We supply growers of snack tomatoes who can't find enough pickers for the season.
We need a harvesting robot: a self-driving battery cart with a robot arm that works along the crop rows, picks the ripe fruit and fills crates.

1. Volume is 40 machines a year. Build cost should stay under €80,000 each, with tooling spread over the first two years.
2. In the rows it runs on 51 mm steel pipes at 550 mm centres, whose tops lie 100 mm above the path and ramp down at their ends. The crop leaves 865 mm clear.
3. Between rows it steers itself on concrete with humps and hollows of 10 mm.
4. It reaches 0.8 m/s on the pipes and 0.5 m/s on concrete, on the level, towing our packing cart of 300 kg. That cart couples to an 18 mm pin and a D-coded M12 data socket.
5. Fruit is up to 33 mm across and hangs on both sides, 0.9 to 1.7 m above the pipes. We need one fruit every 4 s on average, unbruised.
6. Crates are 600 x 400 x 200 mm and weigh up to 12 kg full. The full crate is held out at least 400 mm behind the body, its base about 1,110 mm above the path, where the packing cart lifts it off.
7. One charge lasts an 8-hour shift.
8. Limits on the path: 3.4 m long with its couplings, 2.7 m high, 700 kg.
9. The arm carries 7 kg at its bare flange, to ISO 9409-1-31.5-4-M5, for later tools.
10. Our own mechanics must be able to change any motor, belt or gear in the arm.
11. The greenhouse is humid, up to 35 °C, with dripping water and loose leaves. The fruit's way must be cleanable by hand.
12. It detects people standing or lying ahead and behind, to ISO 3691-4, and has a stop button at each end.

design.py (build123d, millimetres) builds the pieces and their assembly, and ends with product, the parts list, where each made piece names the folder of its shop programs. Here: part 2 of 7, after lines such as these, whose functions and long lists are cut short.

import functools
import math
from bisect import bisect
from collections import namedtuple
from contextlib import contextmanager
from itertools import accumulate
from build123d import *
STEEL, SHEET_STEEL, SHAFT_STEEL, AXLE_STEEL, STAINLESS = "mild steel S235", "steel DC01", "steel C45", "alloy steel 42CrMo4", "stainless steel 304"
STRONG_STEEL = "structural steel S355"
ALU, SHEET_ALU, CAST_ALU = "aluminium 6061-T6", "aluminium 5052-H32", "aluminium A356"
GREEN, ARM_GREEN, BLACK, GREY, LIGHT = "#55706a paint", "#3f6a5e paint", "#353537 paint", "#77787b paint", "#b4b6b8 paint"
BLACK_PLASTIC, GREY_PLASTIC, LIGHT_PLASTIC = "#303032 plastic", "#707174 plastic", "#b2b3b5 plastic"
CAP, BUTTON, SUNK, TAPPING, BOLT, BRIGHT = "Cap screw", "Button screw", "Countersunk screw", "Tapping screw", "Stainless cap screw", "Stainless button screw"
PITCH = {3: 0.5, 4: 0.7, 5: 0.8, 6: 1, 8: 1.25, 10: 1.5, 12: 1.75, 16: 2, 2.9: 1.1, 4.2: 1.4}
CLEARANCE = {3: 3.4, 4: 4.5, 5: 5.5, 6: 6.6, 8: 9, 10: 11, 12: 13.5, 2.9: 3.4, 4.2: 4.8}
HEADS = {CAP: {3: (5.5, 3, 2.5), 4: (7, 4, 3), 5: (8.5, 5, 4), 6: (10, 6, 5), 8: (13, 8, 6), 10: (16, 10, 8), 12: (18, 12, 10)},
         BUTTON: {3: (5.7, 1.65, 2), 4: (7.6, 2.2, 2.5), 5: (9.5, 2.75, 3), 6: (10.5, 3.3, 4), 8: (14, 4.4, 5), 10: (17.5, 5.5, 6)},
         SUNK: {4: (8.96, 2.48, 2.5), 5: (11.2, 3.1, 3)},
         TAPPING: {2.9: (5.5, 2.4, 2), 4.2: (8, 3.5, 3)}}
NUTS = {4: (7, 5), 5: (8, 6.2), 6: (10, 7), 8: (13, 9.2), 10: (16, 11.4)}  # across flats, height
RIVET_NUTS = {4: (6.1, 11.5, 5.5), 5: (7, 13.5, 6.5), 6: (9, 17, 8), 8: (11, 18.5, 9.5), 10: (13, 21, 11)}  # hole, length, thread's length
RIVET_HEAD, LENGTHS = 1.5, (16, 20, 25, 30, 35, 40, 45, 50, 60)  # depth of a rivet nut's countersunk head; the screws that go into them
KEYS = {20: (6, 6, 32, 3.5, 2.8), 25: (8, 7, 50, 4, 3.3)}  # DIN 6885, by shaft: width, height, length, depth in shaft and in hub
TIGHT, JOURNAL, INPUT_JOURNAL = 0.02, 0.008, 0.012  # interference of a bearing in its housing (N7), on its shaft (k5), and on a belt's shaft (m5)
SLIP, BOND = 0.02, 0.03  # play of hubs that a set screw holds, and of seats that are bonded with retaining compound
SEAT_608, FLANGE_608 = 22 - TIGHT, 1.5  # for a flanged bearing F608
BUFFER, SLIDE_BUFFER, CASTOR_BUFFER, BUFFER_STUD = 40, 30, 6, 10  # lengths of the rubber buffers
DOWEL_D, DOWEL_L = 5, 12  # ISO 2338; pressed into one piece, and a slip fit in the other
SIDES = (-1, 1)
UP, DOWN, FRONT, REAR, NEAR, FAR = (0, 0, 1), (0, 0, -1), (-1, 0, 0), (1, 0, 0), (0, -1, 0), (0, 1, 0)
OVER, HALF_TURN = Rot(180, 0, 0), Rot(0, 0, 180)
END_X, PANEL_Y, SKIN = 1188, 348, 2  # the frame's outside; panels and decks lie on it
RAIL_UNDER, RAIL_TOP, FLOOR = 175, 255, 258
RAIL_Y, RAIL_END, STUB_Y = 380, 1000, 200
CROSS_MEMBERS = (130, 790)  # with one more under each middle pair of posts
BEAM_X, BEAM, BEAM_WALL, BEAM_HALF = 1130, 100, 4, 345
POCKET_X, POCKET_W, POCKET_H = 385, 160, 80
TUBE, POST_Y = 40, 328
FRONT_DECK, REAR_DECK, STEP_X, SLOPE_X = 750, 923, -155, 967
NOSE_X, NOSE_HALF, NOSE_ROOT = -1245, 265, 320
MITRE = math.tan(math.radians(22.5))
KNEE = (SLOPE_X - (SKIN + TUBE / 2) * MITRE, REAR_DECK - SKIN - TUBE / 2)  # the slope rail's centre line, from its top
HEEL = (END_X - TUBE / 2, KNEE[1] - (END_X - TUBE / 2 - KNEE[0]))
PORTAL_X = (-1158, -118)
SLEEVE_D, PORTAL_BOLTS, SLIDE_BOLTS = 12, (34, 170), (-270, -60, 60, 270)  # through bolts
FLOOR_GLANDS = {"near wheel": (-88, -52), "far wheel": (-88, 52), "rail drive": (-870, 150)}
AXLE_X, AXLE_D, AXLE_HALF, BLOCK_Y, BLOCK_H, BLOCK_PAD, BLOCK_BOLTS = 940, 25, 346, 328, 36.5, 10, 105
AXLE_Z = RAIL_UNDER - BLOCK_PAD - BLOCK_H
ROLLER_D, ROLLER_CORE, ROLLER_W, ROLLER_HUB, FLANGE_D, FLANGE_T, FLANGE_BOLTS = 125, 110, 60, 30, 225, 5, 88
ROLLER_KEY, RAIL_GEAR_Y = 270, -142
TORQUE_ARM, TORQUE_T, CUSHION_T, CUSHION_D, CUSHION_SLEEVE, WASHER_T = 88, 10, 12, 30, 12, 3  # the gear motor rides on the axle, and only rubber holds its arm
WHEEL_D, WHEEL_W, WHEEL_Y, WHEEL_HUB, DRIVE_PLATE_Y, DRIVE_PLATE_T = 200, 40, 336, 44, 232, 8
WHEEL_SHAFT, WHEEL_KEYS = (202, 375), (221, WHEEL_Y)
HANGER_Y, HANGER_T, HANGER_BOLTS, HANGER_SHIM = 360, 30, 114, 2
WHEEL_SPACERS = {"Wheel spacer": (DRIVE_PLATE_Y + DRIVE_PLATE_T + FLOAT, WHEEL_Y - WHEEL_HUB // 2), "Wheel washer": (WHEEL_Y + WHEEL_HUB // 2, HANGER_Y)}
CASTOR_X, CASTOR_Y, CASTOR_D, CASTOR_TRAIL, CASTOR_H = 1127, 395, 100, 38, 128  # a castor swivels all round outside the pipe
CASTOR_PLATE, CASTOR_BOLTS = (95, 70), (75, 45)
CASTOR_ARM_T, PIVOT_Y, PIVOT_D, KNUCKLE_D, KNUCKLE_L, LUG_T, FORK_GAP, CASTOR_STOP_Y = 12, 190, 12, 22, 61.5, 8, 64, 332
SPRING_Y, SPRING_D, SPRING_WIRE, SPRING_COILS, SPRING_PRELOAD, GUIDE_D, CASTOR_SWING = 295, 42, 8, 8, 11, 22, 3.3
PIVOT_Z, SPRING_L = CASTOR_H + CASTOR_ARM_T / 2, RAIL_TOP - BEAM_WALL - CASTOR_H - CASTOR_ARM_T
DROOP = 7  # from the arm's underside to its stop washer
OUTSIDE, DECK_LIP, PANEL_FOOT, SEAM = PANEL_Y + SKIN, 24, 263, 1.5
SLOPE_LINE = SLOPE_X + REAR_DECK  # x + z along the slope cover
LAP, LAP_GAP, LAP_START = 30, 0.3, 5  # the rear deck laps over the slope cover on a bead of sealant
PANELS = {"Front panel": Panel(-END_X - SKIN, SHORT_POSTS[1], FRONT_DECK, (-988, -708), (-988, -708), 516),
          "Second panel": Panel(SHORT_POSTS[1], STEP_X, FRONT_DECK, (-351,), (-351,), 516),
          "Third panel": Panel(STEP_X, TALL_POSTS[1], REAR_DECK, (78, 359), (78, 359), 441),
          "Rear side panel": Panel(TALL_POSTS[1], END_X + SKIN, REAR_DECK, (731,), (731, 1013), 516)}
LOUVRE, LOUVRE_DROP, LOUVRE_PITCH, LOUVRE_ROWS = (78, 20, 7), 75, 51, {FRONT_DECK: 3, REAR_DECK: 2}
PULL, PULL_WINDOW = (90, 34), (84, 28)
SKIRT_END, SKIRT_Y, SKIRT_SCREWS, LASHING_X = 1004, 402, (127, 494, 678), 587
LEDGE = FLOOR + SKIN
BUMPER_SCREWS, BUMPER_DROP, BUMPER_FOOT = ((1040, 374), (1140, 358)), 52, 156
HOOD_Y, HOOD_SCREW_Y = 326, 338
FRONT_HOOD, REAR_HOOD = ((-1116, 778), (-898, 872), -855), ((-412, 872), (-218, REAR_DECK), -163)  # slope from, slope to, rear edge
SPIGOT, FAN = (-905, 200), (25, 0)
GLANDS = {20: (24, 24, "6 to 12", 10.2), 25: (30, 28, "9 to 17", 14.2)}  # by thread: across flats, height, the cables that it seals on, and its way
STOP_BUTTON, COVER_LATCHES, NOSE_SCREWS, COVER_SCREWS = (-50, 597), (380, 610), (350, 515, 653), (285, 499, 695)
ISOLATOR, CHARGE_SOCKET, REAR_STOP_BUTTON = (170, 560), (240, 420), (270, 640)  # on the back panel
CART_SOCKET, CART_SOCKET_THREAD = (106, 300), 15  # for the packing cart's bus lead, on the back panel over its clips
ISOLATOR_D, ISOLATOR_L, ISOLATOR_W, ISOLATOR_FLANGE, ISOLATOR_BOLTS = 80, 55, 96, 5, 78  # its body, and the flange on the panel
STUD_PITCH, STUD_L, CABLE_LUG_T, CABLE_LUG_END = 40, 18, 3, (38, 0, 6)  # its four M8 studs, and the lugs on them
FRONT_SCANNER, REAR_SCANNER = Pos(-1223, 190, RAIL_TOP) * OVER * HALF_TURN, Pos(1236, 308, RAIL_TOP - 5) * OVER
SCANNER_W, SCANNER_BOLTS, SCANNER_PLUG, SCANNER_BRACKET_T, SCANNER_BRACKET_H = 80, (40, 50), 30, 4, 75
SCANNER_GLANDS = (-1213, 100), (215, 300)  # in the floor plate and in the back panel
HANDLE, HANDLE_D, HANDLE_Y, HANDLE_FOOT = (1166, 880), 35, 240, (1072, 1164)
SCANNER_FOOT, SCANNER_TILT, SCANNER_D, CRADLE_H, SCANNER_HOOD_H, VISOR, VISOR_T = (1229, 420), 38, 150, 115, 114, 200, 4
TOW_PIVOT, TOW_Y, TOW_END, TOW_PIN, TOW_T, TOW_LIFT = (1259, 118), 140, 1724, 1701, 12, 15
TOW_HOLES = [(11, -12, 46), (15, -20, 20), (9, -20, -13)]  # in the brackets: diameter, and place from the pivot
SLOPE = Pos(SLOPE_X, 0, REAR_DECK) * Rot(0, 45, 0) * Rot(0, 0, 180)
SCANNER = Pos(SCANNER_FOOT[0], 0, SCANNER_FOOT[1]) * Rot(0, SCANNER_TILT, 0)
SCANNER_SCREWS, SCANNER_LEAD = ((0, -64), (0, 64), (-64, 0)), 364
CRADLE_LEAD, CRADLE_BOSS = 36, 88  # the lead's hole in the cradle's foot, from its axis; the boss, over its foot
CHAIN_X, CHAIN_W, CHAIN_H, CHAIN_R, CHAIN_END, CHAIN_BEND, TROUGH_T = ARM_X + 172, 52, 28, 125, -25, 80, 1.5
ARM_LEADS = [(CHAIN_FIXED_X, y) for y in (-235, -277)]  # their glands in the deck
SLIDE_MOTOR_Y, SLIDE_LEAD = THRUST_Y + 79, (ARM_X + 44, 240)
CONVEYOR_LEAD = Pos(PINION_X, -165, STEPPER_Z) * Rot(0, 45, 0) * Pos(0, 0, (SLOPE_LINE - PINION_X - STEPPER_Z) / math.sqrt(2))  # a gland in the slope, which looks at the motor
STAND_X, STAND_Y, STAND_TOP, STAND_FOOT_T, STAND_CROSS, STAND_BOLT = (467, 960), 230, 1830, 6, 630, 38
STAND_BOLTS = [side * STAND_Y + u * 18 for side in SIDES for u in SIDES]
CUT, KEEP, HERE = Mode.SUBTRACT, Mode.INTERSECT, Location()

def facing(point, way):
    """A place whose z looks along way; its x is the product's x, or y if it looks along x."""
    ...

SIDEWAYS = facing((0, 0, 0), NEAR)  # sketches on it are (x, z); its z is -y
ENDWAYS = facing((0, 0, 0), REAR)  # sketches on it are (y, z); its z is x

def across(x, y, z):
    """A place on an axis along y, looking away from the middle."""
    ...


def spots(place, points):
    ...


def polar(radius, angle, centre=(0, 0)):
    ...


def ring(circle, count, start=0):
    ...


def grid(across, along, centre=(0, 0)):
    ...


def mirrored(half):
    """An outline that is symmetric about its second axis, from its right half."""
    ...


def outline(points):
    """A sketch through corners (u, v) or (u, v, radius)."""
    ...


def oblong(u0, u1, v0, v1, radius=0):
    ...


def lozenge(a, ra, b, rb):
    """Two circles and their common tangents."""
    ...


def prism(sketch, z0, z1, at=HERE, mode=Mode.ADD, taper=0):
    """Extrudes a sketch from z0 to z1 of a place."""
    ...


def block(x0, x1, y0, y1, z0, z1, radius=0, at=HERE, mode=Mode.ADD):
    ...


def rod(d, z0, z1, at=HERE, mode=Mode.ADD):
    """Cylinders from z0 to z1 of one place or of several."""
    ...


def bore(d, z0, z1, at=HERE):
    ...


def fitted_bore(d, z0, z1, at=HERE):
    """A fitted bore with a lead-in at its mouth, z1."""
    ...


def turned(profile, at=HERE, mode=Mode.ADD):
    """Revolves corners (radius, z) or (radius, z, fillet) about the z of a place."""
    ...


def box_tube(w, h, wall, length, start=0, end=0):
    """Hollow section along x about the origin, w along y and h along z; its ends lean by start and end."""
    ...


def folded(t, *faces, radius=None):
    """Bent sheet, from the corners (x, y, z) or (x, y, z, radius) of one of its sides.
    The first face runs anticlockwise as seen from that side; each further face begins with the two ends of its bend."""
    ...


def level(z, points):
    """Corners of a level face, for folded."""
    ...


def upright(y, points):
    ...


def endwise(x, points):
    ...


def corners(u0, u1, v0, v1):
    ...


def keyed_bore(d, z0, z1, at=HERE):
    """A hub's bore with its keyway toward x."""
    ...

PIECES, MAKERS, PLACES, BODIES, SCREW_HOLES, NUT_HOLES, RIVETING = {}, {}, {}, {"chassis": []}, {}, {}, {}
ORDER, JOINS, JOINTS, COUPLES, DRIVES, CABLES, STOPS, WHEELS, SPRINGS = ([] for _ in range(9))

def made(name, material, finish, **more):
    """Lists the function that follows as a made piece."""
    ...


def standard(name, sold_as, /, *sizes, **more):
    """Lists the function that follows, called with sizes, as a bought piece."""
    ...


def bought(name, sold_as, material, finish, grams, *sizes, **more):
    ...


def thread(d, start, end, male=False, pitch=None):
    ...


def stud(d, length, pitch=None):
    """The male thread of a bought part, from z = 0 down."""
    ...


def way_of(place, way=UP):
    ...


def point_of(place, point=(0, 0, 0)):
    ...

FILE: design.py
def screw_holes(part, piece):
    """Drills, sinks and taps a piece for all screws and rivet nuts that meet any of its copies."""
    box, tools, done, threads = part.part.bounding_box(), [], set(), []
    for mouth, radius in NUT_HOLES.get(piece, {}).values():
        tools += [mouth * Pos(0, 0, -6) * Solid.make_cylinder(radius, 6), mouth * Pos(0, 0, -RIVET_HEAD) * Solid.make_cone(radius, radius + RIVET_HEAD + 0.5, RIVET_HEAD + 0.5)]
    for copy in PLACES.get(piece, []):
        back = copy.inverse()
        for place, kind, d, length, grip, sink, tapped in SCREW_HOLES.get(piece, []):
            at = back * place
            if (at.position - box.center()).length > box.diagonal / 2 + length:
                continue
            top, end = (grip, length) if tapped else (0, grip)
            spread = [CLEARANCE[d] / 2 * math.sqrt(max(0, 1 - v * v)) for v in way_of(at)]
            shank = [point_of(at, (0, 0, -top - k / 2 - 0.25)) for k in range(int(2 * (end - top)))]
            key = (tapped, *(round(v, 1) for v in point_of(at, (0, 0, -top))))
            if key in done or not any(all(lo - s < v < hi + s for lo, v, hi, s in zip(box.min, p, box.max, spread)) for p in shank):
                continue
            done.add(key)
            if tapped:
                deep = length + 2 * PITCH[d]
                if not part.part.is_inside(point_of(at, (0, 0, -deep - d - 1))):
                    deep += d + 1  # too near the far face for a blind hole
                size = round(0.8 * d, 1) if kind == TAPPING else d
                tools.append(at * Pos(0, 0, -deep) * Solid.make_cylinder(size / 2, deep - grip + 0.5))
                if kind != TAPPING:
                    threads.append(thread(d, point_of(at, (0, 0, -grip)), point_of(at, (0, 0, -length - PITCH[d]))))
                continue
            head, high, _ = HEADS[kind][d]
            tools.append(at * Pos(0, 0, -grip - 0.5) * Solid.make_cylinder(CLEARANCE[d] / 2, grip + 1))
            if kind == SUNK:
                tools.append(at * Pos(0, 0, -high) * Solid.make_cone(d / 2, head / 2 + 0.5, high + 0.5))
            if sink:
                tools.append(at * Solid.make_cylinder(math.ceil(head + 0.5) / 2, sink))
    if tools:
        add(part.part.cut(*tools), mode=Mode.REPLACE)
    if threads and "bought" in PIECES[piece]:
        PIECES[piece]["threads"] = [t for t in PIECES[piece].get("threads", []) if t not in threads] + threads


def joint(name, kind, on, place, limits=None, way=UP, moves=None, **more):
    """A joint along the z of a place; the body that it moves has its name, unless another is given."""
    JOINTS.append({"name": name, "type": kind, "on": on, "moves": moves or name, "at": point_of(place), "axis": way_of(place, way), **({"range": list(limits)} if limits else {}), **more})


def drive(name, by, rated, peak, speed, brake=True):
    DRIVES.append({"joint": name, "by": by, "rated": rated, "peak": peak, "speed": speed, "brake": brake})


def on(body, place, *points):
    """Corners of a cable's way, in the coordinates of a place on a body."""
    return [(body, Vector(point_of(place, point))) for point in points]


def fixed(*points):
    return on("chassis", HERE, *points)


def cable(d, way, finish="black rubber", radii=None):
    """Lays a cable along a way, and rounds each corner to four diameters, or to what radii gives for its number."""
    way = [way[0], *(b for a, b in zip(way, way[1:]) if (b[1] - a[1]).length > 0.5)]
    legs = [b - a for (_, a), (_, b) in zip(way, way[1:])]
    need = [0, *((radii or {}).get(k, 4 * d) * math.tan(math.radians(a.get_angle(b)) / 2) for k, (a, b) in enumerate(zip(legs, legs[1:]), 1)), 0]
    share = [min(1, leg.length / (a + b + 1)) for leg, a, b in zip(legs, need, need[1:])]
    need = [n * min(share[max(k - 1, 0):k + 1]) for k, n in enumerate(need)]
    marks = []
    for k, leg in enumerate(legs):
        ahead = leg.normalized()
        ends = [(way[k][0], way[k][1] + ahead * need[k]), (way[k + 1][0], way[k + 1][1] - ahead * need[k + 1])]
        if leg.length - need[k] - need[k + 1] < 2:
            del ends[k < len(legs) - 1]
        marks += [[body, [round(v, 1) for v in point], [round(v, 3) for v in ahead]] for body, point in ends]
    CABLES.append({"d": d, "finish": finish, "through": marks})


def sawn(name, *sizes, holes=(), **ends):
    """A length of hollow section with its screw holes; holes lists further (d, depth, place)."""
    with BuildPart() as tube:
        box_tube(*sizes, **ends)
        for d, depth, place in holes:
            bore(d, -depth, 1, place)
        screw_holes(tube, name)
    return tube.part


def plate(name, sketch, t, holes=()):
    """A flat piece on z = 0 with its screw holes; holes lists further (d, x, y)."""
    with BuildPart() as flat:
        prism(sketch, 0, t)
        for d, x, y in holes:
            bore(d, 0, t, Pos(x, y))
        screw_holes(flat, name)
    return flat.part


def placed(piece, shape):
    return [place * shape for place in PLACES[piece]]


# ======== Standard parts ========
def make_screw(kind, d, length):
    head, high, key = HEADS[kind][d]
    tip = [(0, -length), (0.3, -length), (d / 2, -length + 0.8 * d)] if kind == TAPPING else [(0, -length), (d / 2 - 0.4, -length), (d / 2, -length + 0.4)]
    tops = {CAP: [(d / 2, 0), (head / 2, 0), (head / 2, 0.9 * high), (0.45 * head, high), (0, high)],
            SUNK: [(d / 2, -high), (head / 2, 0), (0, 0)]}
    dome = [(d / 2, 0), (head / 2, 0), (head / 2, 0.2 * high), (0.42 * head, 0.6 * high), (0.27 * head, high), (0, high)]
    top = 0 if kind == SUNK else high
    with BuildPart() as screw:
        turned(tip + tops.get(kind, dome))
        prism(outline(ring(key * 1.155, 6)), top, top - 0.55 * high, mode=CUT)
    return screw.part


def make_lock_nut(d):
    flats, high = NUTS[d]
    with BuildPart() as nut:
        prism(outline(ring(flats * 1.155, 6)), 0, 0.74 * high)
        rod(0.92 * flats, 0, high)
        bore(d, 0, high)
    return nut.part


def make_rivet_nut(d):
    """Its neck is folded behind the wall when it is set"""
    hole, long, threaded = RIVET_NUTS[d]
    with BuildPart() as nut:
        turned([(d / 2, -long), (hole / 2 - 0.4, -long), (hole / 2, 0.4 - long), (hole / 2, -RIVET_HEAD), (hole / 2 + RIVET_HEAD, 0), (0.58 * d, 0), (0.58 * d, threaded - long), (d / 2, threaded - long)])
    return nut.part


def make_o_ring(inside, cord):
    with BuildPart() as seal:
        Torus((inside + cord) / 2, cord / 2)
    return seal.part


def make_sleeve(inside, outside, length):
    """Spacers, washers, bushes and the rings of ball bearings."""
    with BuildPart() as sleeve:
        rod(outside, 0, length)
        bore(inside, 0, length)
    return sleeve.part


def make_set_screw(d, length):
    with BuildPart() as screw:
        turned([(0, -length), (0.3 * d, -length), (d / 2, 0.2 * d - length), (d / 2, 0), (0, 0)])
        prism(outline(ring(0.58 * d, 6)), 0, -0.35 * d, mode=CUT)
    return screw.part


def make_key(shaft):
    """Lies along x on z = 0."""
    wide, high, long, *_ = KEYS[shaft]
    with BuildPart() as key:
        with BuildSketch():
            SlotOverall(long, wide)
        extrude(amount=high)
    return key.part


def make_rubber_buffer(length):
    with BuildPart() as buffer:
        turned([(0, -BUFFER_STUD), (3, -BUFFER_STUD), (3, 0), (10, 0), (10, length, 2), (0, length)])
    return buffer.part


def make_dowel():
    with BuildPart() as pin:
        rod(DOWEL_D, 0, DOWEL_L)
        chamfer(pin.edges().filter_by(GeomType.CIRCLE), 0.5)
    return pin.part


def list_bearing(number, inside, middle, outside, width):
    standard(f"Bearing {number} outer ring", f"BEARING {number}", middle + 0.2, outside, width)(make_sleeve)
    standard(f"Bearing {number} inner ring", f"BEARING {number}", inside, middle, width)(make_sleeve)


FLANGED = "sealed flanged ball bearing F608-2RS, 8 x 22 x 7"


@bought("Bearing F608 outer ring", FLANGED, "bearing steel", "ground steel", 10)
def make_flanged_outer_ring():
    """The flange lies under z = 0."""
    with BuildPart() as outer:
        turned([(6.35, -FLANGE_608), (12.5, -FLANGE_608), (12.5, 0), (11, 0), (11, 7 - FLANGE_608), (6.35, 7 - FLANGE_608)])
    return outer.part


@bought("Bearing F608 inner ring", FLANGED, "bearing steel", "ground steel", 3)
def make_flanged_inner_ring():
    with BuildPart() as inner:
        turned([(4, -FLANGE_608), (6.25, -FLANGE_608), (6.25, 7 - FLANGE_608), (4, 7 - FLANGE_608)])
    return inner.part


list_bearing(688, 8, 10.6, 16, 5)  # it and the 6801 have clearance C3
list_bearing(6801, 12, 14.9, 21, 5)
list_bearing(6204, 20, 28.6, 47, 14)
standard("Dowel", f"ISO2338 {DOWEL_D}x{DOWEL_L}")(make_dowel)
for length in (BUFFER, SLIDE_BUFFER, CASTOR_BUFFER):
    bought(f"Rubber buffer {length}", f"rubber buffer 20 x {length} with M6 stud", "rubber", "black rubber", 6 + length // 3, length, threads=stud(6, BUFFER_STUD))(make_rubber_buffer)
for shaft, (wide, high, long, *_) in KEYS.items():
    bought(f"Key {wide}x{high}", f"parallel key DIN6885 A {wide} x {high} x {long}", SHAFT_STEEL, "steel", round(wide * high * long / 130), shaft)(make_key)
for d in NUTS:
    standard(f"Lock nut M{d}", f"ISO10511 M{d}", d)(make_lock_nut)
for d, (hole, long, threaded) in RIVET_NUTS.items():
    bought(f"Rivet nut M{d}", f"blind rivet nut M{d}, countersunk head, steel", "steel", "zinc steel", round(hole * hole * long / 360, 1), d, threads=[thread(d, (0, 0, threaded - long), (0, 0, -long))])(make_rivet_nut)
for d, length in ((3, 3), (4, 8), (6, 6), (8, 16)):
    standard(f"Set screw M{d}", f"ISO4026 M{d}x{length}", d, length)(make_set_screw)


# ======== Chassis and upper frame ========
@made("Side rail", STEEL, BLACK)
def make_side_rail():
    return sawn("Side rail", TUBE, RAIL_TOP - RAIL_UNDER, 4, 2 * RAIL_END)


@made("Cross member", STEEL, BLACK)
def make_cross_member():
    return sawn("Cross member", TUBE, RAIL_TOP - RAIL_UNDER, 3, 2 * RAIL_Y - TUBE, holes=[(6.5, 4, Pos(0, 0, -36))])


@made("End stub", STEEL, BLACK)
def make_end_stub():
    return sawn("End stub", TUBE, RAIL_TOP - RAIL_UNDER, 4, BEAM_X - BEAM / 2 - CROSS_MEMBERS[1] - TUBE / 2, holes=[(6.5, 5, Pos(-60, 0, -36))])


@made("End beam", STEEL, BLACK)
def make_end_beam():
    springs = [Pos(side * SPRING_Y, BEAM_X - CASTOR_X, -BEAM / 2) * OVER for side in SIDES]
    return sawn("End beam", BEAM, BEAM, BEAM_WALL, 2 * BEAM_HALF, holes=[(SPRING_D + 5, BEAM_WALL + 1, place) for place in springs])


@made("Fork pocket", STEEL, BLACK)
def make_fork_pocket():
    return sawn("Fork pocket", POCKET_W, POCKET_H, 4, 2 * RAIL_Y + TUBE)


@made("Bearing pad", STEEL, BLACK)
def make_bearing_pad():
    """Reaches in from under a side rail, so that its pillow block stands next to the roller."""
    half = (RAIL_Y - BLOCK_Y) / 2 + 19
    return plate("Bearing pad", oblong(-70, 70, -half, half, 3), BLOCK_PAD)


@made("Castor lug", STEEL, BLACK)
def make_castor_lug():
    """About the castor arm's pivot."""
    top = RAIL_TOP - BEAM - PIVOT_Z
    return plate("Castor lug", outline(mirrored([(15, -15, 14), (24, top)])), LUG_T, [(PIVOT_D + 0.1, 0, 0)])


@made("Drive plate", STEEL, BLACK)
def make_drive_plate():
    """About the wheel's axis; the shaft rises into it through the slot."""
    half, top, under = CROSS_MEMBERS[0] - TUBE / 2, RAIL_TOP - WHEEL_D / 2 - 8, RAIL_UNDER - WHEEL_D / 2 + 6
    return plate("Drive plate", outline(mirrored([(11, 0), (11, -55), (55, -55, 10), (55, 40, 20), (half - 15, under), (half, under), (half, top)])), DRIVE_PLATE_T, [(50.3, 0, 0)])


def nose(reach=0):
    return [(-END_X - SKIN, NOSE_ROOT), (NOSE_X - reach, NOSE_HALF), (NOSE_X - reach, -NOSE_HALF), (-END_X - SKIN, -NOSE_ROOT)]


@made("Floor plate", STEEL, BLACK)
def make_floor_plate():
    side = [(-END_X - SKIN, -357), (5 - RAIL_END, -398), (RAIL_END - 5, -398), (END_X, -357)]
    edge = side + [(x, -y) for x, y in reversed(side)] + nose()
    return plate("Floor plate", outline(edge), FLOOR - RAIL_TOP, [(20.5, *spot) for spot in (*FLOOR_GLANDS.values(), SCANNER_GLANDS[0])])


@bought("Earth stud", "weld stud M5 x 12 with collar, copper plated", "steel", "copper", 3, threads=[thread(5, (0, 0, 1.5), (0, 0, 12), True)])
def make_earth_stud():
    with BuildPart() as pin:
        turned([(0, 0), (4.5, 0), (4.5, 1.5), (2.5, 1.5), (2.5, 12), (0, 12)])
    return pin.part


@made("Short post", STEEL, BLACK)
def make_short_post():
    return sawn("Short post", TUBE, TUBE, 3, FRONT_DECK - SKIN - TUBE - FLOOR)


@made("Tall post", STEEL, BLACK)
def make_tall_post():
    return sawn("Tall post", TUBE, TUBE, 3, REAR_DECK - SKIN - TUBE - FLOOR)


@made("Rear post", STEEL, BLACK)
def make_rear_post():
    return sawn("Rear post", TUBE, TUBE, 3, HEEL[1] - FLOOR, end=22.5)


@made("Front top rail", STEEL, BLACK)
def make_front_top_rail():
    return sawn("Front top rail", TUBE, TUBE, 3, END_X + STEP_X)


@made("Rear top rail", STEEL, BLACK)
def make_rear_top_rail():
    return sawn("Rear top rail", TUBE, TUBE, 3, KNEE[0] - STEP_X, end=22.5)


@made("Slope rail", STEEL, BLACK)
def make_slope_rail():
    return sawn("Slope rail", TUBE, TUBE, 3, math.dist(KNEE, HEEL), start=-22.5, end=22.5)


def sleeve_spots(bearer):
    """Where through bolts pass a bearer, along it and across."""
    return {"Portal bearer": grid(*reversed(PORTAL_BOLTS)), "Slide bearer": [(y, 0) for y in SLIDE_BOLTS], "Deck bearer": [(y, 0) for y in STAND_BOLTS]}[bearer]


def sleeve_holes(bearer):
    return [(SLEEVE_D, TUBE + 1, Pos(*spot, TUBE / 2)) for spot in sleeve_spots(bearer)]


@made("Slide bearer", STEEL, BLACK)
def make_slide_bearer():
    return sawn("Slide bearer", TUBE, TUBE, 3, 2 * POST_Y - TUBE, holes=sleeve_holes("Slide bearer"))


@made("Deck bearer", STEEL, BLACK)
def make_deck_bearer():
    return sawn("Deck bearer", TUBE, TUBE, 3, 2 * POST_Y - TUBE, holes=sleeve_holes("Deck bearer"))


@made("Portal bearer", STEEL, BLACK)
def make_portal_bearer():
    return sawn("Portal bearer", 60, TUBE, 3, 2 * POST_Y - TUBE, holes=[(25, TUBE + 1, Pos(0, 0, TUBE / 2)), *sleeve_holes("Portal bearer")])


@made("Bearer sleeve", STEEL, BLACK)
def make_bearer_sleeve():
    """Welded into a bearer, so that a through bolt doesn't crush it."""
    return make_sleeve(CLEARANCE[8], SLEEVE_D, TUBE)


# ======== Running gear ========
def keyed_shaft(d, length, keys):
    """Ground bar along x with its keyways on top."""
    wide, high, long, deep, _ = KEYS[d]
    with BuildPart() as shaft:
        rod(d, -length / 2, length / 2, ENDWAYS)
        with BuildSketch(Plane.XY.offset(d / 2 - deep)):
            with Locations(*[(x, 0) for x in keys]):
                SlotOverall(long, wide)
        extrude(amount=high, mode=CUT)
    return shaft.part


@made("Rail axle", AXLE_STEEL, "blackened steel")
def make_rail_axle():
    return keyed_shaft(AXLE_D, 2 * AXLE_HALF, (-ROLLER_KEY, RAIL_GEAR_Y, ROLLER_KEY))


@made("Wheel shaft", SHAFT_STEEL, "blackened steel")
def make_wheel_shaft():
    return keyed_shaft(20, WHEEL_SHAFT[1] - WHEEL_SHAFT[0], [y - sum(WHEEL_SHAFT) / 2 for y in WHEEL_KEYS])


@made("Rail roller", ALU, "aluminium")
def make_rail_roller():
    edge = (ROLLER_CORE - BOND) / 2
    with BuildPart() as roller:
        turned([(0, -ROLLER_HUB), (29, -ROLLER_HUB), (30, 1 - ROLLER_HUB), (30, 0), (edge, 0), (edge, ROLLER_W - 1), (edge - 1, ROLLER_W), (0, ROLLER_W)])
        turned([(0, -ROLLER_HUB), (AXLE_D / 2 + 1, -ROLLER_HUB), (AXLE_D / 2, 1 - ROLLER_HUB), (0, 1 - ROLLER_HUB)], mode=CUT)  # lead-in
        keyed_bore(AXLE_D, -ROLLER_HUB, ROLLER_W)
        bore(8, 0, 31, facing((0, 0, -18), FRONT))
        screw_holes(roller, "Rail roller")
    return roller.part


@bought("Roller tyre", f"polyurethane tyre {ROLLER_D} x {ROLLER_CORE} x {ROLLER_W}, 95 Shore A, for bonding to a hub", "polyurethane", LIGHT_PLASTIC, 200)
def make_roller_tyre():
    with BuildPart() as tyre:
        turned([(ROLLER_CORE / 2, 0), (ROLLER_D / 2, 0), (ROLLER_D / 2, ROLLER_W, 4), (ROLLER_CORE / 2, ROLLER_W)])
    return tyre.part


@made("Roller flange", STEEL, "#8c8d91 paint")
def make_roller_flange():
    with BuildPart() as flange:
        rod(FLANGE_D, 0, FLANGE_T)
        bore(60.4, 0, FLANGE_T)
        screw_holes(flange, "Roller flange")
    return flange.part


@bought("Pillow block", "pillow block UCP205", "cast iron", "#d0d1d3 paint", 715)
def make_pillow_block():
    """Housing and outer ring. The shaft runs along z, and the foot looks toward x."""
    with BuildPart() as housing:
        block(-19, 19, -70, 70, BLOCK_H - 16, BLOCK_H, 10, ENDWAYS * Rot(0, 0, 90))
        rod(69, -13.5, 13.5)
        prism(outline([(0, -34), (BLOCK_H - 8, -41), (BLOCK_H - 8, 41), (0, 34)]), -13.5, 13.5)
        rod(6, 30, 41, Rot(0, 0, 140) * ENDWAYS)  # grease nipple
        bore(34, -20, 20)
        for side in SIDES:
            bore(50, side * 8.5, side * 20)
        screw_holes(housing, "Pillow block")
    return housing.part


@bought("Pillow block ring", "pillow block UCP205", "bearing steel", "ground steel", 86, threads=[thread(6, (-16.8, 0, -17), (-AXLE_D / 2, 0, -17))])
def make_pillow_block_ring():
    with BuildPart() as inner:
        rod(33.7, -21.5, 14.3)
        bore(AXLE_D, -21.5, 14.3)
        bore(6, 0, 18, facing((0, 0, -17), FRONT))
    return inner.part


RAIL_GEAR = "shaft-mounted servo gear motor 48 V 750 W, 20 to 1, with brake and encoder"
RAIL_MOTOR = (62, -70)  # the motor's axis, from the axle


@bought("Rail gear motor", RAIL_GEAR, "aluminium and steel", BLACK, 7400)
def make_rail_gear_motor():
    """The axle runs along z, x is up; the torque arm lies under an end stub."""
    top = RAIL_UNDER - CUSHION_T - AXLE_Z
    with BuildPart() as case:
        prism(lozenge((0, 0), 52, RAIL_MOTOR, 44), -30, 30)
        block(top - TORQUE_T, top, 0, TORQUE_ARM + 20, -20, 76)
        block(top - TORQUE_T - 1, top + 1, -1, 58, 30, 77, mode=CUT)
        bore(CUSHION_SLEEVE + 6, -TORQUE_T, 0, facing((top, TORQUE_ARM, STUB_Y + RAIL_GEAR_Y), REAR))
        prism(oblong(-40, 40, -40, 40, 10), -30, -165, Pos(*RAIL_MOTOR))
        rod(66, -200, -165, Pos(*RAIL_MOTOR))
        block(-12, 12, -12, 12, -212, -200, 2, Pos(*RAIL_MOTOR))  # keyed plug
        bore(40.4, -30, 30)
        bore(90, -10.2, 10.2)
    return case.part


@bought("Rail gear motor output", RAIL_GEAR, "steel", "steel", 1100)
def make_rail_gear_motor_output():
    with BuildPart() as output:
        rod(40, -34, 34)
        rod(88, -10, 10)  # last gear
        keyed_bore(AXLE_D, -34, 34)
    return output.part


bought("Torque cushion", f"rubber ring {CUSHION_D} x {CUSHION_SLEEVE} x {CUSHION_T} for a torque arm, 60 Shore A", "rubber", "black rubber", 9, CUSHION_SLEEVE, CUSHION_D, CUSHION_T)(make_sleeve)
bought("Cushion sleeve", f"steel spacer {CUSHION_SLEEVE} x 8.4 x {2 * CUSHION_T + TORQUE_T}", "steel", "zinc steel", 15, 8.4, CUSHION_SLEEVE, 2 * CUSHION_T + TORQUE_T)(make_sleeve)
bought("Cushion washer", f"thick washer {CUSHION_D} x 8.4 x {WASHER_T}", "steel", "zinc steel", 15, 8.4, CUSHION_D, WASHER_T)(make_sleeve)


WHEEL_GEAR = "planetary servo gear motor 48 V 400 W, 25 to 1, hollow output, with brake and encoder"


@bought("Wheel gear motor", WHEEL_GEAR, "aluminium and steel", BLACK, 3900)
def make_wheel_gear_motor():
    with BuildPart() as case:
        block(-50, 50, -50, 50, -10, 0, 8)
        turned([(0, -85), (38, -85), (40, -83), (40, -10), (25, -10), (25, 6), (0, 6)])
        block(-30, 30, -30, 30, -170, -85, 8)
        rod(52, -200, -170)
        block(20, 42, -12, 12, -195, -165, 2)  # keyed plug
        bore(35.4, -36.2, 6)
        screw_holes(case, "Wheel gear motor")
    return case.part


@bought("Wheel gear motor output", WHEEL_GEAR, "steel", "steel", 260)
def make_wheel_gear_motor_output():
    with BuildPart() as output:
        rod(35, -36, DRIVE_PLATE_T)
        keyed_bore(20, WHEEL_SHAFT[0] - DRIVE_PLATE_Y - 0.5, DRIVE_PLATE_T)
    return output.part


DRIVE_WHEEL = f"drive wheel {WHEEL_D} x {WHEEL_W}, cast iron with polyurethane tread, bore 20 with keyway"


@bought("Wheel centre", DRIVE_WHEEL, "cast iron", "#454547 paint", 3100)
def make_wheel_centre():
    with BuildPart() as centre:
        half = [(10, WHEEL_HUB / 2), (24, WHEEL_HUB / 2), (27, 6, 5), (74, 6, 5), (77, WHEEL_W / 2), (88, WHEEL_W / 2)]
        turned(half + [(r, -z, *corner) for r, z, *corner in reversed(half)])
        keyed_bore(20, -WHEEL_HUB / 2, WHEEL_HUB / 2)
    return centre.part


@bought("Wheel tread", DRIVE_WHEEL, "polyurethane", "#c8744a plastic", 330)
def make_wheel_tread():
    with BuildPart() as tread:
        turned([(88, -WHEEL_W / 2), (WHEEL_D / 2, 1 - WHEEL_W / 2, 4), (WHEEL_D / 2, WHEEL_W / 2 - 1, 4), (88, WHEEL_W / 2)])
    return tread.part


for name, (inner, outer) in WHEEL_SPACERS.items():
    bought(name, f"steel spacer 28 x 20.2 x {outer - inner:g}", "steel", "blackened steel", round(2.3 * (outer - inner)), 20.2, 28, outer - inner)(make_sleeve)


@made("Wheel hanger", ALU, BLACK)
def make_wheel_hanger():
    """About the wheel's axis; the bearing's seat opens to z = 0."""
    top = RAIL_UNDER - HANGER_SHIM - WHEEL_D / 2
    with BuildPart() as hanger:
        prism(outline(mirrored([(37, -37, 34), (37, top - 15, 8.5), (78, top - 15, 2), (78, top, 2)])), 0, HANGER_T)
        fitted_bore(47 - TIGHT, 14, 0)
        bore(36, 0, WHEEL_SHAFT[1] - HANGER_Y + 0.5)
        bore(30, HANGER_T - 2, HANGER_T)
        screw_holes(hanger, "Wheel hanger")
    return hanger.part


@made("Hanger shim", STAINLESS, "stainless steel")
def make_hanger_shim():
    """Cut from 0.5 to 3 mm sheet: the one is taken that brings the hanger's bearing in line with the gear motor."""
    return plate("Hanger shim", oblong(-76, 76, -HANGER_T / 2, HANGER_T / 2, 2), HANGER_SHIM)


CASTOR = f"swivel castor {CASTOR_D}, {CASTOR_H} high, with top plate {CASTOR_PLATE[0]} x {CASTOR_PLATE[1]}, 300 kg"


@bought("Castor plate", CASTOR, "steel", BLACK, 380)
def make_castor_plate():
    """The three parts of a castor stand on the floor, about its swivel axis."""
    long, wide = CASTOR_PLATE
    with BuildPart() as top:
        block(-long / 2, long / 2, -wide / 2, wide / 2, CASTOR_H - 5, CASTOR_H, 8)
        rod(62, CASTOR_H - 14, CASTOR_H - 5)
        screw_holes(top, "Castor plate")
    return top.part


@bought("Castor fork", CASTOR, "steel", BLACK, 620)
def make_castor_fork():
    neck, hub = CASTOR_H - 14.3, CASTOR_D / 2
    with BuildPart() as fork:
        rod(70, neck - 10, neck)
        prism(outline([(-30, neck - 9.5), (CASTOR_TRAIL - 16, hub - 22, 12), (CASTOR_TRAIL + 26, hub - 6, 14), (CASTOR_TRAIL + 22, neck - 9.5, 4)]), -23, 23, SIDEWAYS)
        block(-22, 90, -19, 19, 0, neck - 12, mode=CUT)
        rod(12, -23, 23, facing((CASTOR_TRAIL, 0, hub), FAR))
        bore(8, -23, 23, facing((CASTOR_TRAIL, 0, hub + 32), FAR))
        for side in SIDES:
            prism(outline(ring(19, 6)), 0, 5, across(CASTOR_TRAIL, side * 23, hub))
    return fork.part


@bought("Castor wheel", CASTOR, "polyurethane", "#3c3c3e plastic", 330)
def make_castor_wheel():
    with BuildPart() as wheel:
        half = [(6.1, 18.7), (16, 18.7), (18, 10), (36, 10), (38, 17), (CASTOR_D / 2, 16, 5)]
        turned(half + [(r, -z, *corner) for r, z, *corner in reversed(half)], facing((CASTOR_TRAIL, 0, CASTOR_D / 2), FAR))
    return wheel.part


@made("Castor arm", STRONG_STEEL, BLACK)
def make_castor_arm():
    """Its y runs outward from the pivot. It has its full width under the spring, where it bears 80 MPa at the end of its travel."""
    long, wide = CASTOR_PLATE
    edge = [(KNUCKLE_L / 2 - 1, KNUCKLE_D / 2), (KNUCKLE_L / 2 - 1, 40), (long / 2, SPRING_Y - SPRING_D / 2 - PIVOT_Y), (long / 2, CASTOR_Y + wide / 2 - PIVOT_Y, 8)]
    return plate("Castor arm", outline(mirrored(edge)), CASTOR_ARM_T, [(GUIDE_D + 3, 0, SPRING_Y - PIVOT_Y), (6, 0, CASTOR_STOP_Y - PIVOT_Y)])


@made("Castor knuckle", STEEL, BLACK)
def make_castor_knuckle():
    with BuildPart() as knuckle:
        rod(KNUCKLE_D, -KNUCKLE_L / 2, KNUCKLE_L / 2)
        for side in SIDES:
            fitted_bore(PIVOT_D + 2, 0, side * KNUCKLE_L / 2)
    return knuckle.part


@bought("Pivot bush", f"flanged plain bush {PIVOT_D} x {PIVOT_D + 2} x 17, dry running", "acetal (POM)", "grey plastic", 1.2)
def make_pivot_bush():
    """The flange stands on z = 0."""
    inside, outside = PIVOT_D / 2 + 0.03, PIVOT_D / 2 + 1.02
    with BuildPart() as bush:
        turned([(inside, -16), (outside - 0.3, -16), (outside, -15), (outside, 0), (10, 0), (10, 1), (inside, 1)])
    return bush.part


PIVOT_L = FORK_GAP + 2 * LUG_T


@bought("Pivot screw", f"shoulder screw ISO 7379 {PIVOT_D} x {PIVOT_L}, M10", "alloy steel", "blackened steel", 95, threads=[thread(10, (0, 0, -PIVOT_L), (0, 0, -PIVOT_L - 16), True)])
def make_pivot_screw():
    with BuildPart() as screw:
        turned([(0, -PIVOT_L - 16), (4.5, -PIVOT_L - 16), (5, -PIVOT_L - 15.5), (5, -PIVOT_L), (PIVOT_D / 2 - 0.02, -PIVOT_L), (PIVOT_D / 2 - 0.02, 0), (9, 0), (9, 9), (0, 9)])
        prism(outline(ring(6.93, 6)), 4, 9, mode=CUT)
    return screw.part


@made("Castor spring", "spring steel", "blackened steel")
def make_castor_spring():
    """133 N a mm."""
    return make_sleeve(SPRING_D - 2 * SPRING_WIRE, SPRING_D, SPRING_L)


GUIDE_L = SPRING_L + CASTOR_ARM_T + DROOP
bought("Spring guide", f"steel spacer {GUIDE_D} x 10.5 x {GUIDE_L}", "steel", "zinc steel", 300, 10.5, GUIDE_D, GUIDE_L)(make_sleeve)
bought("Stop washer", f"thick washer 34 x 10.5 x {WASHER_T}", "steel", "zinc steel", 19, 10.5, 34, WASHER_T)(make_sleeve)


# ======== Decks and hoods ========
def lips(x0, x1, z, fall=0):
    """Both side lips of a deck; fall mitres their rear ends."""
    return [upright(side * OUTSIDE, [(x0, z), (x1, z), (x1 - fall, z - DECK_LIP), (x0, z - DECK_LIP)]) for side in SIDES]

@made("Front deck", SHEET_ALU, GREEN)
def make_front_deck():
    front, rear = -END_X - SKIN, STEP_X - SKIN - 1
    with BuildPart() as deck:
        folded(SKIN, level(0, [(front, -OUTSIDE), (rear, -OUTSIDE), (rear, OUTSIDE), (front, OUTSIDE), *nose()]), *lips(front, rear, 0))
        for d, spot in ((26, (PORTAL_X[0], 0)), (60, SPIGOT), *((25.5, spot) for spot in ARM_LEADS), (20.5, SLIDE_LEAD)):
            bore(d, -SKIN, 0, Pos(*spot))
        screw_holes(deck, "Front deck")
    return deck.part


@made("Rear deck", SHEET_ALU, GREEN)
def make_rear_deck():
    front, rear, knee, half = STEP_X - SKIN, SLOPE_X - SEAM, SLOPE_X + (SKIN + LAP_GAP) * math.sqrt(2), OUTSIDE - 2 * SKIN - 1
    drip, fall = polar(LAP, -45, (knee, 0))
    with BuildPart() as deck:
        top = [(front, -OUTSIDE), (rear, -OUTSIDE), (rear, -half), (knee, -half), (knee, half), (rear, half), (rear, OUTSIDE), (front, OUTSIDE)]
        folded(SKIN, level(0, top), *lips(front, rear, 0, DECK_LIP * MITRE), [(knee, -half, 0), (knee, half, 0), (drip, half, fall), (drip, -half, fall)])
        for d, spot in ((26, (PORTAL_X[1], 0)), (114, FAN), (30, (STAND_X[0], STAND_Y))):
            bore(d, -SKIN, 0, Pos(*spot))
        screw_holes(deck, "Rear deck")
    return deck.part


@made("Slope cover", SHEET_ALU, GREEN)
def make_slope_cover():
    """Its x runs up the slope, to the knee at x = 0."""
    long = (END_X + SKIN + 1 - SLOPE_X) * math.sqrt(2)
    with BuildPart() as cover:
        folded(SKIN, level(0, corners(-long, -LAP_START, -OUTSIDE, OUTSIDE)), *lips(-long, -LAP_START, 0, DECK_LIP * MITRE - LAP_START + SEAM))
        bore(20.5, -SKIN, 0, SLOPE.inverse() * CONVEYOR_LEAD)
        screw_holes(cover, "Slope cover")
    return cover.part


@made("Step plate", SHEET_ALU, GREEN)
def make_step_plate():
    return plate("Step plate", oblong(3 - PANEL_Y, PANEL_Y - 3, FRONT_DECK + 1, REAR_DECK - SKIN - 1), SKIN)


@made("Back panel", SHEET_ALU, GREEN)
def make_back_panel():
    top = SLOPE_LINE - END_X - SKIN - 4
    return plate("Back panel", oblong(0.5 - PANEL_Y, PANEL_Y - 0.5, PANEL_FOOT, top), SKIN,
                 [(ISOLATOR_D + 1, *ISOLATOR), (22.3, *REAR_STOP_BUTTON), (44, *CHARGE_SOCKET), (20.5, 0, SCANNER_LEAD), (20.5, *SCANNER_GLANDS[1]), (20.5, *CART_SOCKET)])


def hood(name, rows, reach, lip_end, gap=1):
    """A sloping top with its sides, feet and lips. The sides run on to reach, and the top lip across to lip_end; the front lip ends gap over the deck."""
    (x0, z0), (x1, z1), rear = rows
    z0, z1, inset = z0 - FRONT_DECK, z1 - FRONT_DECK, HOOD_Y - 6
    toe = [(reach, z0 + (reach - x0) * (z1 - z0) / (x1 - x0))] * (reach < x0)
    with BuildPart() as sheet:
        folded(SKIN, [(x0, -HOOD_Y, z0), (x1, -HOOD_Y, z1), (x1, HOOD_Y, z1), (x0, HOOD_Y, z0)],
               *[upright(side * HOOD_Y, [(x0, z0), (x1, z1), (rear, z1), (rear, SKIN), (reach, SKIN), *toe]) for side in SIDES],
               *[level(SKIN, [(x0, side * HOOD_Y), (rear, side * HOOD_Y), (rear, side * (PANEL_Y - 2)), (x0, side * (PANEL_Y - 2))]) for side in SIDES],
               level(z1, [(x1, -inset), (x1, lip_end), (rear, lip_end), (rear, -inset)]), endwise(x0, [(-inset, z0), (inset, z0), (inset, gap), (-inset, gap)]))
        if lip_end != inset:  # notch for the air outlet
            block(-58, 20, -46, 46, -4, 4, 8, Pos(x1, SPIGOT[1], z1) * Rot(0, -math.degrees(math.atan2(z1 - z0, x1 - x0)), 0), CUT)
        screw_holes(sheet, name)
    return sheet.part


@made("Front hood", SHEET_ALU, GREEN)
def make_front_hood():
    return hood("Front hood", FRONT_HOOD, -1145, SPIGOT[1] - 52)


@made("Rear hood", SHEET_ALU, GREEN)
def make_rear_hood():
    return hood("Rear hood", REAR_HOOD, REAR_HOOD[0][0], HOOD_Y - 6, CHAIN_W + 8)  # the energy chain passes under its lip


@made("Front cover", SHEET_ALU, GREEN)
def make_front_cover():
    """Its x = 0 lies on the front posts."""
    z0, z1, face = PANEL_FOOT - 2, FRONT_DECK - SKIN - 1, NOSE_X + END_X
    plan = [(face, NOSE_HALF), (-SKIN, NOSE_ROOT - 4), (-SKIN, PANEL_Y - 2.5)]
    with BuildPart() as cover:
        folded(SKIN, endwise(face, corners(NOSE_HALF, -NOSE_HALF, z0, z1)),
               *[[(xa, side * ya, z0), (xa, side * ya, z1), (xb, side * yb, z1), (xb, side * yb, z0)] for side in SIDES for (xa, ya), (xb, yb) in zip(plan, plan[1:])])
        bore(22.3, -5, 1, facing((face, *STOP_BUTTON), FRONT))
        screw_holes(cover, "Front cover")
    return cover.part


# ======== Side panels, skirts and bumpers ========
def louvre_spots(panel):
    return [(x, panel.deck - LOUVRE_DROP - k * LOUVRE_PITCH) for x in panel.louvres for k in range(LOUVRE_ROWS[panel.deck])]


def side_panel(name, side):
    """Drawn as seen on the near side, with its outside up; the far one is its mirror image."""
    panel, (long, wide, high) = PANELS[name], LOUVRE
    x0, x1 = (x - way * SEAM * (abs(x) < END_X) for way, x in zip(SIDES, (panel.front, panel.rear)))
    top, line = panel.deck - DECK_LIP - 1, SLOPE_LINE - (DECK_LIP + 1) * math.sqrt(2)
    with BuildPart() as louvre:
        prism(outline([(-wide / 2, 0), (wide / 2, 0), (-wide / 2, high)]), -long / 2, long / 2, ENDWAYS)
        prism(outline(mirrored([(long / 2, 0), (long / 2 - high - 1, high + 1)])), -wide, wide, SIDEWAYS, KEEP)
    with BuildPart() as sheet:
        prism(outline([(x0, PANEL_FOOT), (x1, PANEL_FOOT), *([(x1, line - x1), (line - top, top)] if x1 + top > line else [(x1, top)]), (x0, top)]), 0, SKIN)
        for z, mode in ((SKIN, Mode.ADD), (0, CUT)):
            with Locations(*[(x, y, z) for x, y in louvre_spots(panel)]):
                add(louvre.part, mode=mode)
        with BuildSketch():
            with Locations(*[(x, panel.pull_z) for x in panel.pulls]):
                Rectangle(*PULL_WINDOW)
        extrude(amount=SKIN, mode=CUT)
        if side > 0:
            mirror(about=Plane.YZ, mode=Mode.REPLACE)
        screw_holes(sheet, f"{name}, {'far' if side > 0 else 'near'}")
    return sheet.part


@made("Front panel, near", SHEET_ALU, GREEN)
def make_front_panel_near():
    return side_panel("Front panel", -1)


@made("Front panel, far", SHEET_ALU, GREEN)
def make_front_panel_far():
    return side_panel("Front panel", 1)


@made("Second panel, near", SHEET_ALU, GREEN)
def make_second_panel_near():
    return side_panel("Second panel", -1)


@made("Second panel, far", SHEET_ALU, GREEN)
def make_second_panel_far():
    return side_panel("Second panel", 1)


@made("Third panel, near", SHEET_ALU, GREEN)
def make_third_panel_near():
    return side_panel("Third panel", -1)


@made("Third panel, far", SHEET_ALU, GREEN)
def make_third_panel_far():
    return side_panel("Third panel", 1)


@made("Rear side panel, near", SHEET_ALU, GREEN)
def make_rear_side_panel_near():
    return side_panel("Rear side panel", -1)


@made("Rear side panel, far", SHEET_ALU, GREEN)
def make_rear_side_panel_far():
    return side_panel("Rear side panel", 1)


@bought("Flush pull", "snap-in flush pull 90 x 34", "PA6", "#3a3a3c plastic", 16)
def make_flush_pull():
    (long, high), (x, y) = PULL, (size / 2 - 0.15 for size in PULL_WINDOW)
    with BuildPart() as pull:
        block(-long / 2, long / 2, -high / 2, high / 2, 0, 2, 2)
        block(-x, x, -y, y, -16, 0)
        for side in SIDES:  # barbs
            prism(outline([(side * (y - 1), -SKIN - 0.1), (side * (y + 0.65), -SKIN - 0.1), (side * (y - 1), -SKIN - 9)]), -8, 8, ENDWAYS)
        prism(outline([(1.3 - y, 3), (1.3 - y, -4), (0, -14.5), (y - 1.3, -14.5), (y - 1.3, 3)]), 1.5 - x, x - 1.5, ENDWAYS, CUT)
    return pull.part


@bought("Panel clip", "panel retaining clip 14 x 28", "PA6", BLACK_PLASTIC, 2)
def make_panel_clip():
    return plate("Panel clip", oblong(-7, 7, -14, 14, 1.5), 3)


@bought("Cover latch", "cover retaining block 18 x 36", "PA6", "#1c1c1e plastic", 12)
def make_cover_latch():
    with BuildPart() as latch:
        block(-9, 9, -18, 18, 0, 16, 3)
        chamfer(latch.faces().sort_by(Axis.Z)[-1].edges(), 2)
        screw_holes(latch, "Cover latch")
    return latch.part


def skirt(name, hand):
    with BuildPart() as sheet:
        folded(SKIN, level(LEDGE, corners(1, SKIRT_END, -SKIRT_Y, -OUTSIDE - 1)), upright(-SKIRT_Y, corners(1, SKIRT_END, LEDGE, RAIL_UNDER - 1)))
        if hand < 0:
            mirror(about=Plane.YZ, mode=Mode.REPLACE)
        screw_holes(sheet, name)
    return sheet.part


@made("Skirt, left hand", SHEET_STEEL, GREEN)
def make_skirt_left_hand():
    return skirt("Skirt, left hand", -1)


@made("Skirt, right hand", SHEET_STEEL, GREEN)
def make_skirt_right_hand():
    return skirt("Skirt, right hand", 1)


def bumper(name, hand):
    """A ledge, a facet that falls from it at 45 degrees, and three walls."""
    a, b = Vector(SKIRT_END + 3, -SKIRT_Y, LEDGE), Vector(END_X + 5, -362, LEDGE)
    along = (b - a).normalized()
    fall = (along.cross(Vector(UP)) + Vector(DOWN)) * BUMPER_DROP
    rim = [a, a + along * 105 + fall, a + along * 167 + fall, b]
    feet = (RAIL_UNDER - 1, BUMPER_FOOT, BUMPER_FOOT, BUMPER_FOOT)
    walls = []
    for k, (start, end) in enumerate(((9, 2.5), (2.5, 3), (4, 10))):
        run = (rim[k + 1] - rim[k]).normalized()
        p, q = rim[k] + run * start, rim[k + 1] - run * end
        walls.append([tuple(p), tuple(q), (q.X, q.Y, feet[k + 1]), (p.X, p.Y, feet[k])])
    with BuildPart() as sheet:
        folded(SKIN, [(a.X, -OUTSIDE - 1, LEDGE), tuple(a), tuple(b), (b.X, -OUTSIDE - 1, LEDGE)], [tuple(p) for p in (a, b, rim[2], rim[1])], *walls)
        if hand < 0:
            mirror(about=Plane.YZ, mode=Mode.REPLACE)
        screw_holes(sheet, name)
    return sheet.part


@made("Bumper, left hand", SHEET_STEEL, GREEN)
def make_bumper_left_hand():
    return bumper("Bumper, left hand", -1)


@made("Bumper, right hand", SHEET_STEEL, GREEN)
def make_bumper_right_hand():
    return bumper("Bumper, right hand", 1)


@bought("Lashing ring", "pan lashing ring 117 x 82, 8 kN, folded flat", "steel", BLACK, 520)
def make_lashing_ring():
    with BuildPart() as pan:
        block(-58.5, 58.5, -41, 41, 0, 14, 4)
        block(-42, 42, -36, 34, 3, 14, 14, mode=CUT)
        with Locations((0, 0, 7)):
            Torus(31, 4.5)
        block(-40, 40, 26, 40, 3, 14, mode=CUT)
        rod(12, -30, 30, facing((0, 24, 8), REAR))
        screw_holes(pan, "Lashing ring")
    return pan.part


@bought("Air outlet", "roof vent 80 with flange, rain cap and insect screen", "aluminium", "aluminium", 260)
def make_air_outlet():
    """The air leaves downward, between the pipe and the skirt of its cap."""
    with BuildPart() as vent:
        block(-46, 46, -46, 46, 0, 2, 6)
        turned([(30, 0), (31.5, 0), (31.5, 132), (30, 132)])
        turned([(0, 148), (37.5, 148), (37.5, 85), (39, 85), (39, 150, 1), (0, 150)])
        for angle in (0, 120, 240):
            block(30.5, 38.5, -1, 1, 100, 149, at=Rot(0, 0, angle))
        bore(60, 0, 2)
        screw_holes(vent, "Air outlet")
    return vent.part


@bought("Cabinet fan", "fan 120 x 38 with finger guard, 24 V 9 W", "PBT", "black plastic", 260)
def make_cabinet_fan():
    with BuildPart() as fan:
        block(-60, 60, -60, 60, 0, 38, 6)
        bore(115, 0, 38)
        rod(46, 0, 34)
        for k in range(4):  # struts
            block(20, 59, -2, 2, 0, 3, at=Rot(0, 0, 90 * k))
        for radius in (30, 37, 44, 51):  # guard
            turned([(radius - 1, 0), (radius + 1, 0), (radius + 1, 2), (radius - 1, 2)])
        for k in range(7):  # blades
            block(20, 55, -14, 14, -0.7, 0.7, at=Rot(0, 0, k * 360 / 7) * Pos(0, 0, 20) * Rot(40, 0, 0))
        screw_holes(fan, "Cabinet fan")
    return fan.part


@bought("Fan filter", "flat roof cowl for a 120 fan, with closed rain cap, upstand, insect screen and deck gasket", "ASA", BLACK_PLASTIC, 190)
def make_fan_filter():
    """The air comes in under the cap's skirt, and climbs over the upstand round the deck's hole."""
    with BuildPart() as hood:
        block(-75, 75, -75, 75, 7, 17, 6)
        block(-73, 73, -73, 73, 17, 25, 6)
        block(-71, 71, -71, 71, 7, 23, 4, mode=CUT)
        block(-62, 62, -62, 62, 0, 2, 6)
        rod(118, 0, 14)
        rod(12, 0, 24, spots(HERE, grid(105, 105)))
        bore(114, 0, 14)
        screw_holes(hood, "Fan filter")
    return hood.part


def panel_unit(head, body_d, body_l):
    """A switch or socket in a panel whose face is z = 0: head is its profile outside."""
    turned([(0, -body_l), (body_d / 2, -body_l), (body_d / 2, 0), *head])


@bought("Stop button", "emergency stop 22.3 with 60 mushroom head, two NC contacts", "PA6", "#c01820 plastic", 95, threads=stud(22, 14, 1))
def make_stop_button():
    with BuildPart() as button:
        panel_unit([(15, 0), (15, 22), (30, 24), (30, 36, 6), (14, 45, 30), (0, 45)], 22, 48)
    return button.part


ISOLATOR_AT = facing((END_X + SKIN, *ISOLATOR), REAR)
ISOLATOR_STUDS = [Pos(u, v, -ISOLATOR_L) * Rot(0, 0, 90 - math.copysign(90, u)) * OVER for u, v in grid(STUD_PITCH, STUD_PITCH)]  # each with its x outward
ISOLATOR_LUGS = [ISOLATOR_AT * place for place in ISOLATOR_STUDS]


@bought("Isolator", "battery isolator, two poles, 48 V 150 A, lockable, with sealed flange and four M8 studs", "PA6", "#c01820 plastic", 560,
        threads=[thread(8, point_of(place), point_of(place, (0, 0, STUD_L)), True) for place in ISOLATOR_STUDS])
def make_isolator():
    half = ISOLATOR_W / 2
    with BuildPart() as switch:
        panel_unit([(32, 0), (32, 8), (22, 10), (22, 16), (0, 16)], ISOLATOR_D, ISOLATOR_L)
        block(-half, half, -half, half, 0, ISOLATOR_FLANGE, 8)
        block(-6, 6, -28, 28, 10, 32, 3)
        rod(8, 0, STUD_L, ISOLATOR_STUDS)
        for angle in (0, 90):  # barriers between the studs
            block(2 - ISOLATOR_D / 2, ISOLATOR_D / 2 - 2, -1.5, 1.5, -ISOLATOR_L - STUD_L - 2, -ISOLATOR_L, at=Rot(0, 0, angle))
        screw_holes(switch, "Isolator")
    return switch.part


@bought("Cable lug", "tubular crimp lug 35 mm2 for an M8 stud, tinned", "copper", "zinc steel", 16)
def make_cable_lug():
    end, _, middle = CABLE_LUG_END
    with BuildPart() as lug:
        prism(lozenge((0, 0), 8.5, (16, 0), 5), 0, CABLE_LUG_T)
        rod(2 * middle - 0.4, 14, end, facing((0, 0, middle), REAR))
        bore(8.4, 0, CABLE_LUG_T)
    return lug.part


@bought("Panel nut", "panel nut 22 with contact block carrier", "PA6", "black plastic", 30, threads=[thread(22, (0, 0, 0), (0, 0, 8), pitch=1)])
def make_panel_nut():
    with BuildPart() as nut:
        prism(outline(ring(34, 6)), 0, 8)
        block(-15, 15, -20, 20, 8, 44, 2)
        bore(22, 0, 8)
        bore(22.4, 8, 44)
    return nut.part


@bought("Charge socket", "keyed charging socket 48 V 50 A with cap", "PA6", "black plastic", 130)
def make_charge_socket():
    with BuildPart() as socket:
        panel_unit([(22, 0), (22, 24, 3), (0, 24)], 43.5, 35)
        block(-30, 30, -30, 30, 0, 4, 5)
        screw_holes(socket, "Charge socket")
    return socket.part


@bought("Cart socket", "keyed Ethernet panel socket M12, D-coded, IP67, with cap and mounting thread M20 x 1.5", "PA6", "black plastic", 25, threads=stud(20, CART_SOCKET_THREAD, 1.5))
def make_cart_socket():
    """Its face under the cap is to IEC 61076-2-101."""
    with BuildPart() as socket:
        panel_unit([(8, 0), (8, 18, 2), (0, 18)], 20, CART_SOCKET_THREAD)
        prism(outline(ring(1.155 * GLANDS[20][0], 6)), 0, 5)
    return socket.part


# ======== Handle, scanner, tow bar and coupling stub ========
@made("Handle", STEEL, BLACK)
def make_handle():
    with BuildPart() as tube:
        rod(HANDLE_D, -HANDLE_Y - 7, HANDLE_Y + 7, ENDWAYS)
        bore(HANDLE_D - 4, -HANDLE_Y - 7, HANDLE_Y + 7, ENDWAYS)
    return tube.part


def handle_bracket(name, side):
    """Stands on the slope cover, in its coordinates."""
    u0, u1 = (-(x - SLOPE_X) * math.sqrt(2) for x in HANDLE_FOOT)
    x, _, z = point_of(SLOPE.inverse(), (HANDLE[0], 0, HANDLE[1]))
    y, edge = side * (HANDLE_Y + 4), side * (PANEL_Y - 4)
    with BuildPart() as bracket:
        folded(4, level(4, corners(u1, u0, *sorted((y, edge)))), upright(y, [(u1, 4), (u0, 4), (u0, 22), (x + 22, z + 25, 24), (x - 25, z + 25, 22), (u1, 22)]))
        bore(HANDLE_D + 0.4, -10, 10, across(x, y, z))
        screw_holes(bracket, name)
    return bracket.part


@made("Handle bracket, near", STEEL, BLACK)
def make_handle_bracket_near():
    return handle_bracket("Handle bracket, near", 1)


@made("Handle bracket, far", STEEL, BLACK)
def make_handle_bracket_far():
    return handle_bracket("Handle bracket, far", -1)


@made("Scanner cradle", "ASA", "#1e1e20 plastic")
def make_scanner_cradle():
    """About the scanner's axis; its flat back lies on the back panel."""
    wall = SCANNER.inverse() * facing((END_X + SKIN, 0, 0), REAR)
    with BuildPart() as cradle:
        block(-SCANNER_D / 2 - 60, SCANNER_D / 2, -SCANNER_D / 2, SCANNER_D / 2, 0, CRADLE_H, SCANNER_D / 2 - 20)
        rod(12, -1, 9, facing((SCANNER_D / 2, 0, CRADLE_BOSS), REAR))
        block(-200, 200, 200, 800, -200, 0, at=wall, mode=CUT)
        block(-41, 41, -41, 41, 35, CRADLE_H, 8, mode=CUT)
        bore(18, 0, 36, Pos(CRADLE_LEAD, 0))
        screw_holes(cradle, "Scanner cradle")
    return cradle.part


@made("Scanner hood", "ASA", "#444446 plastic")
def make_scanner_hood():
    half = SCANNER_D / 2
    with BuildPart() as hood:
        block(-half, half, -half, half, 0, SCANNER_HOOD_H, half - 20)
        block(3 - half, half - 3, 3 - half, half - 3, 0, SCANNER_HOOD_H - 3, half - 23, mode=CUT)
        rod(18, 0, SCANNER_HOOD_H - 2, spots(HERE, SCANNER_SCREWS))
        block(0, half, -40, 40, 8, 24, mode=CUT)  # the beam's slot
        screw_holes(hood, "Scanner hood")
    return hood.part


@made("Scanner visor", SHEET_ALU, "#9a9a9c paint")
def make_scanner_visor():
    half = SCANNER_D / 2
    return plate("Scanner visor", outline([(-half, -half, 55), (half + VISOR, -half, 30), (half + VISOR, half, 30), (-half, half, 55)]) - oblong(-42, 42, -42, 42, 8), VISOR_T)


@bought("Safety scanner", "safety laser scanner 24 V 4 W, IP65, 80 x 80 x 110", "aluminium", "#e0b000 paint", 650)
def make_safety_scanner():
    with BuildPart() as scanner:
        block(-SCANNER_W / 2, SCANNER_W / 2, -SCANNER_W / 2, SCANNER_W / 2, 0, 78, 8)
        turned([(0, 78), (30, 78), (37, 106), (37, 110), (0, 110)])
        screw_holes(scanner, "Safety scanner")
    return scanner.part


@made("Scanner bracket", STEEL, BLACK)
def make_scanner_bracket():
    """An angle on the rear end beam, about the seat of the level scanner that hangs under it."""
    back, half, t = BEAM_X + BEAM / 2 - REAR_SCANNER.position.X, SCANNER_W / 2 - 3, SCANNER_BRACKET_T
    with BuildPart() as bracket:
        folded(t, level(t, [(back, half), (back, -half), (half, -half, 6), (half, half, 6)]), endwise(back, [(-half, t), (half, t), (half, -SCANNER_BRACKET_H, 6), (-half, -SCANNER_BRACKET_H, 6)]))
        screw_holes(bracket, "Scanner bracket")
    return bracket.part


def tow_bracket(name, side):
    """About the pivot; its foot lies on the end beam."""
    back, top, y = BEAM_X + BEAM / 2 + 6 - TOW_PIVOT[0], RAIL_TOP - 4 - TOW_PIVOT[1], side * (TOW_Y + 6)
    with BuildPart() as bracket:
        folded(6, endwise(back, corners(*sorted((y, y + side * 56)), 44, top)), upright(y, [(back, 44), (back, top), (back + 22, top), (52, 10, 34), (30, -27, 24), (back, -27)]), radius=8)
        bore(16.5, -10, 10, across(0, y, 0))
        for d, x, z in TOW_HOLES:
            bore(d, -10, 10, across(x, y, z))
        screw_holes(bracket, name)
    return bracket.part


@made("Tow bracket, near", STEEL, BLACK)
def make_tow_bracket_near():
    return tow_bracket("Tow bracket, near", -1)


@made("Tow bracket, far", STEEL, BLACK)
def make_tow_bracket_far():
    return tow_bracket("Tow bracket, far", 1)
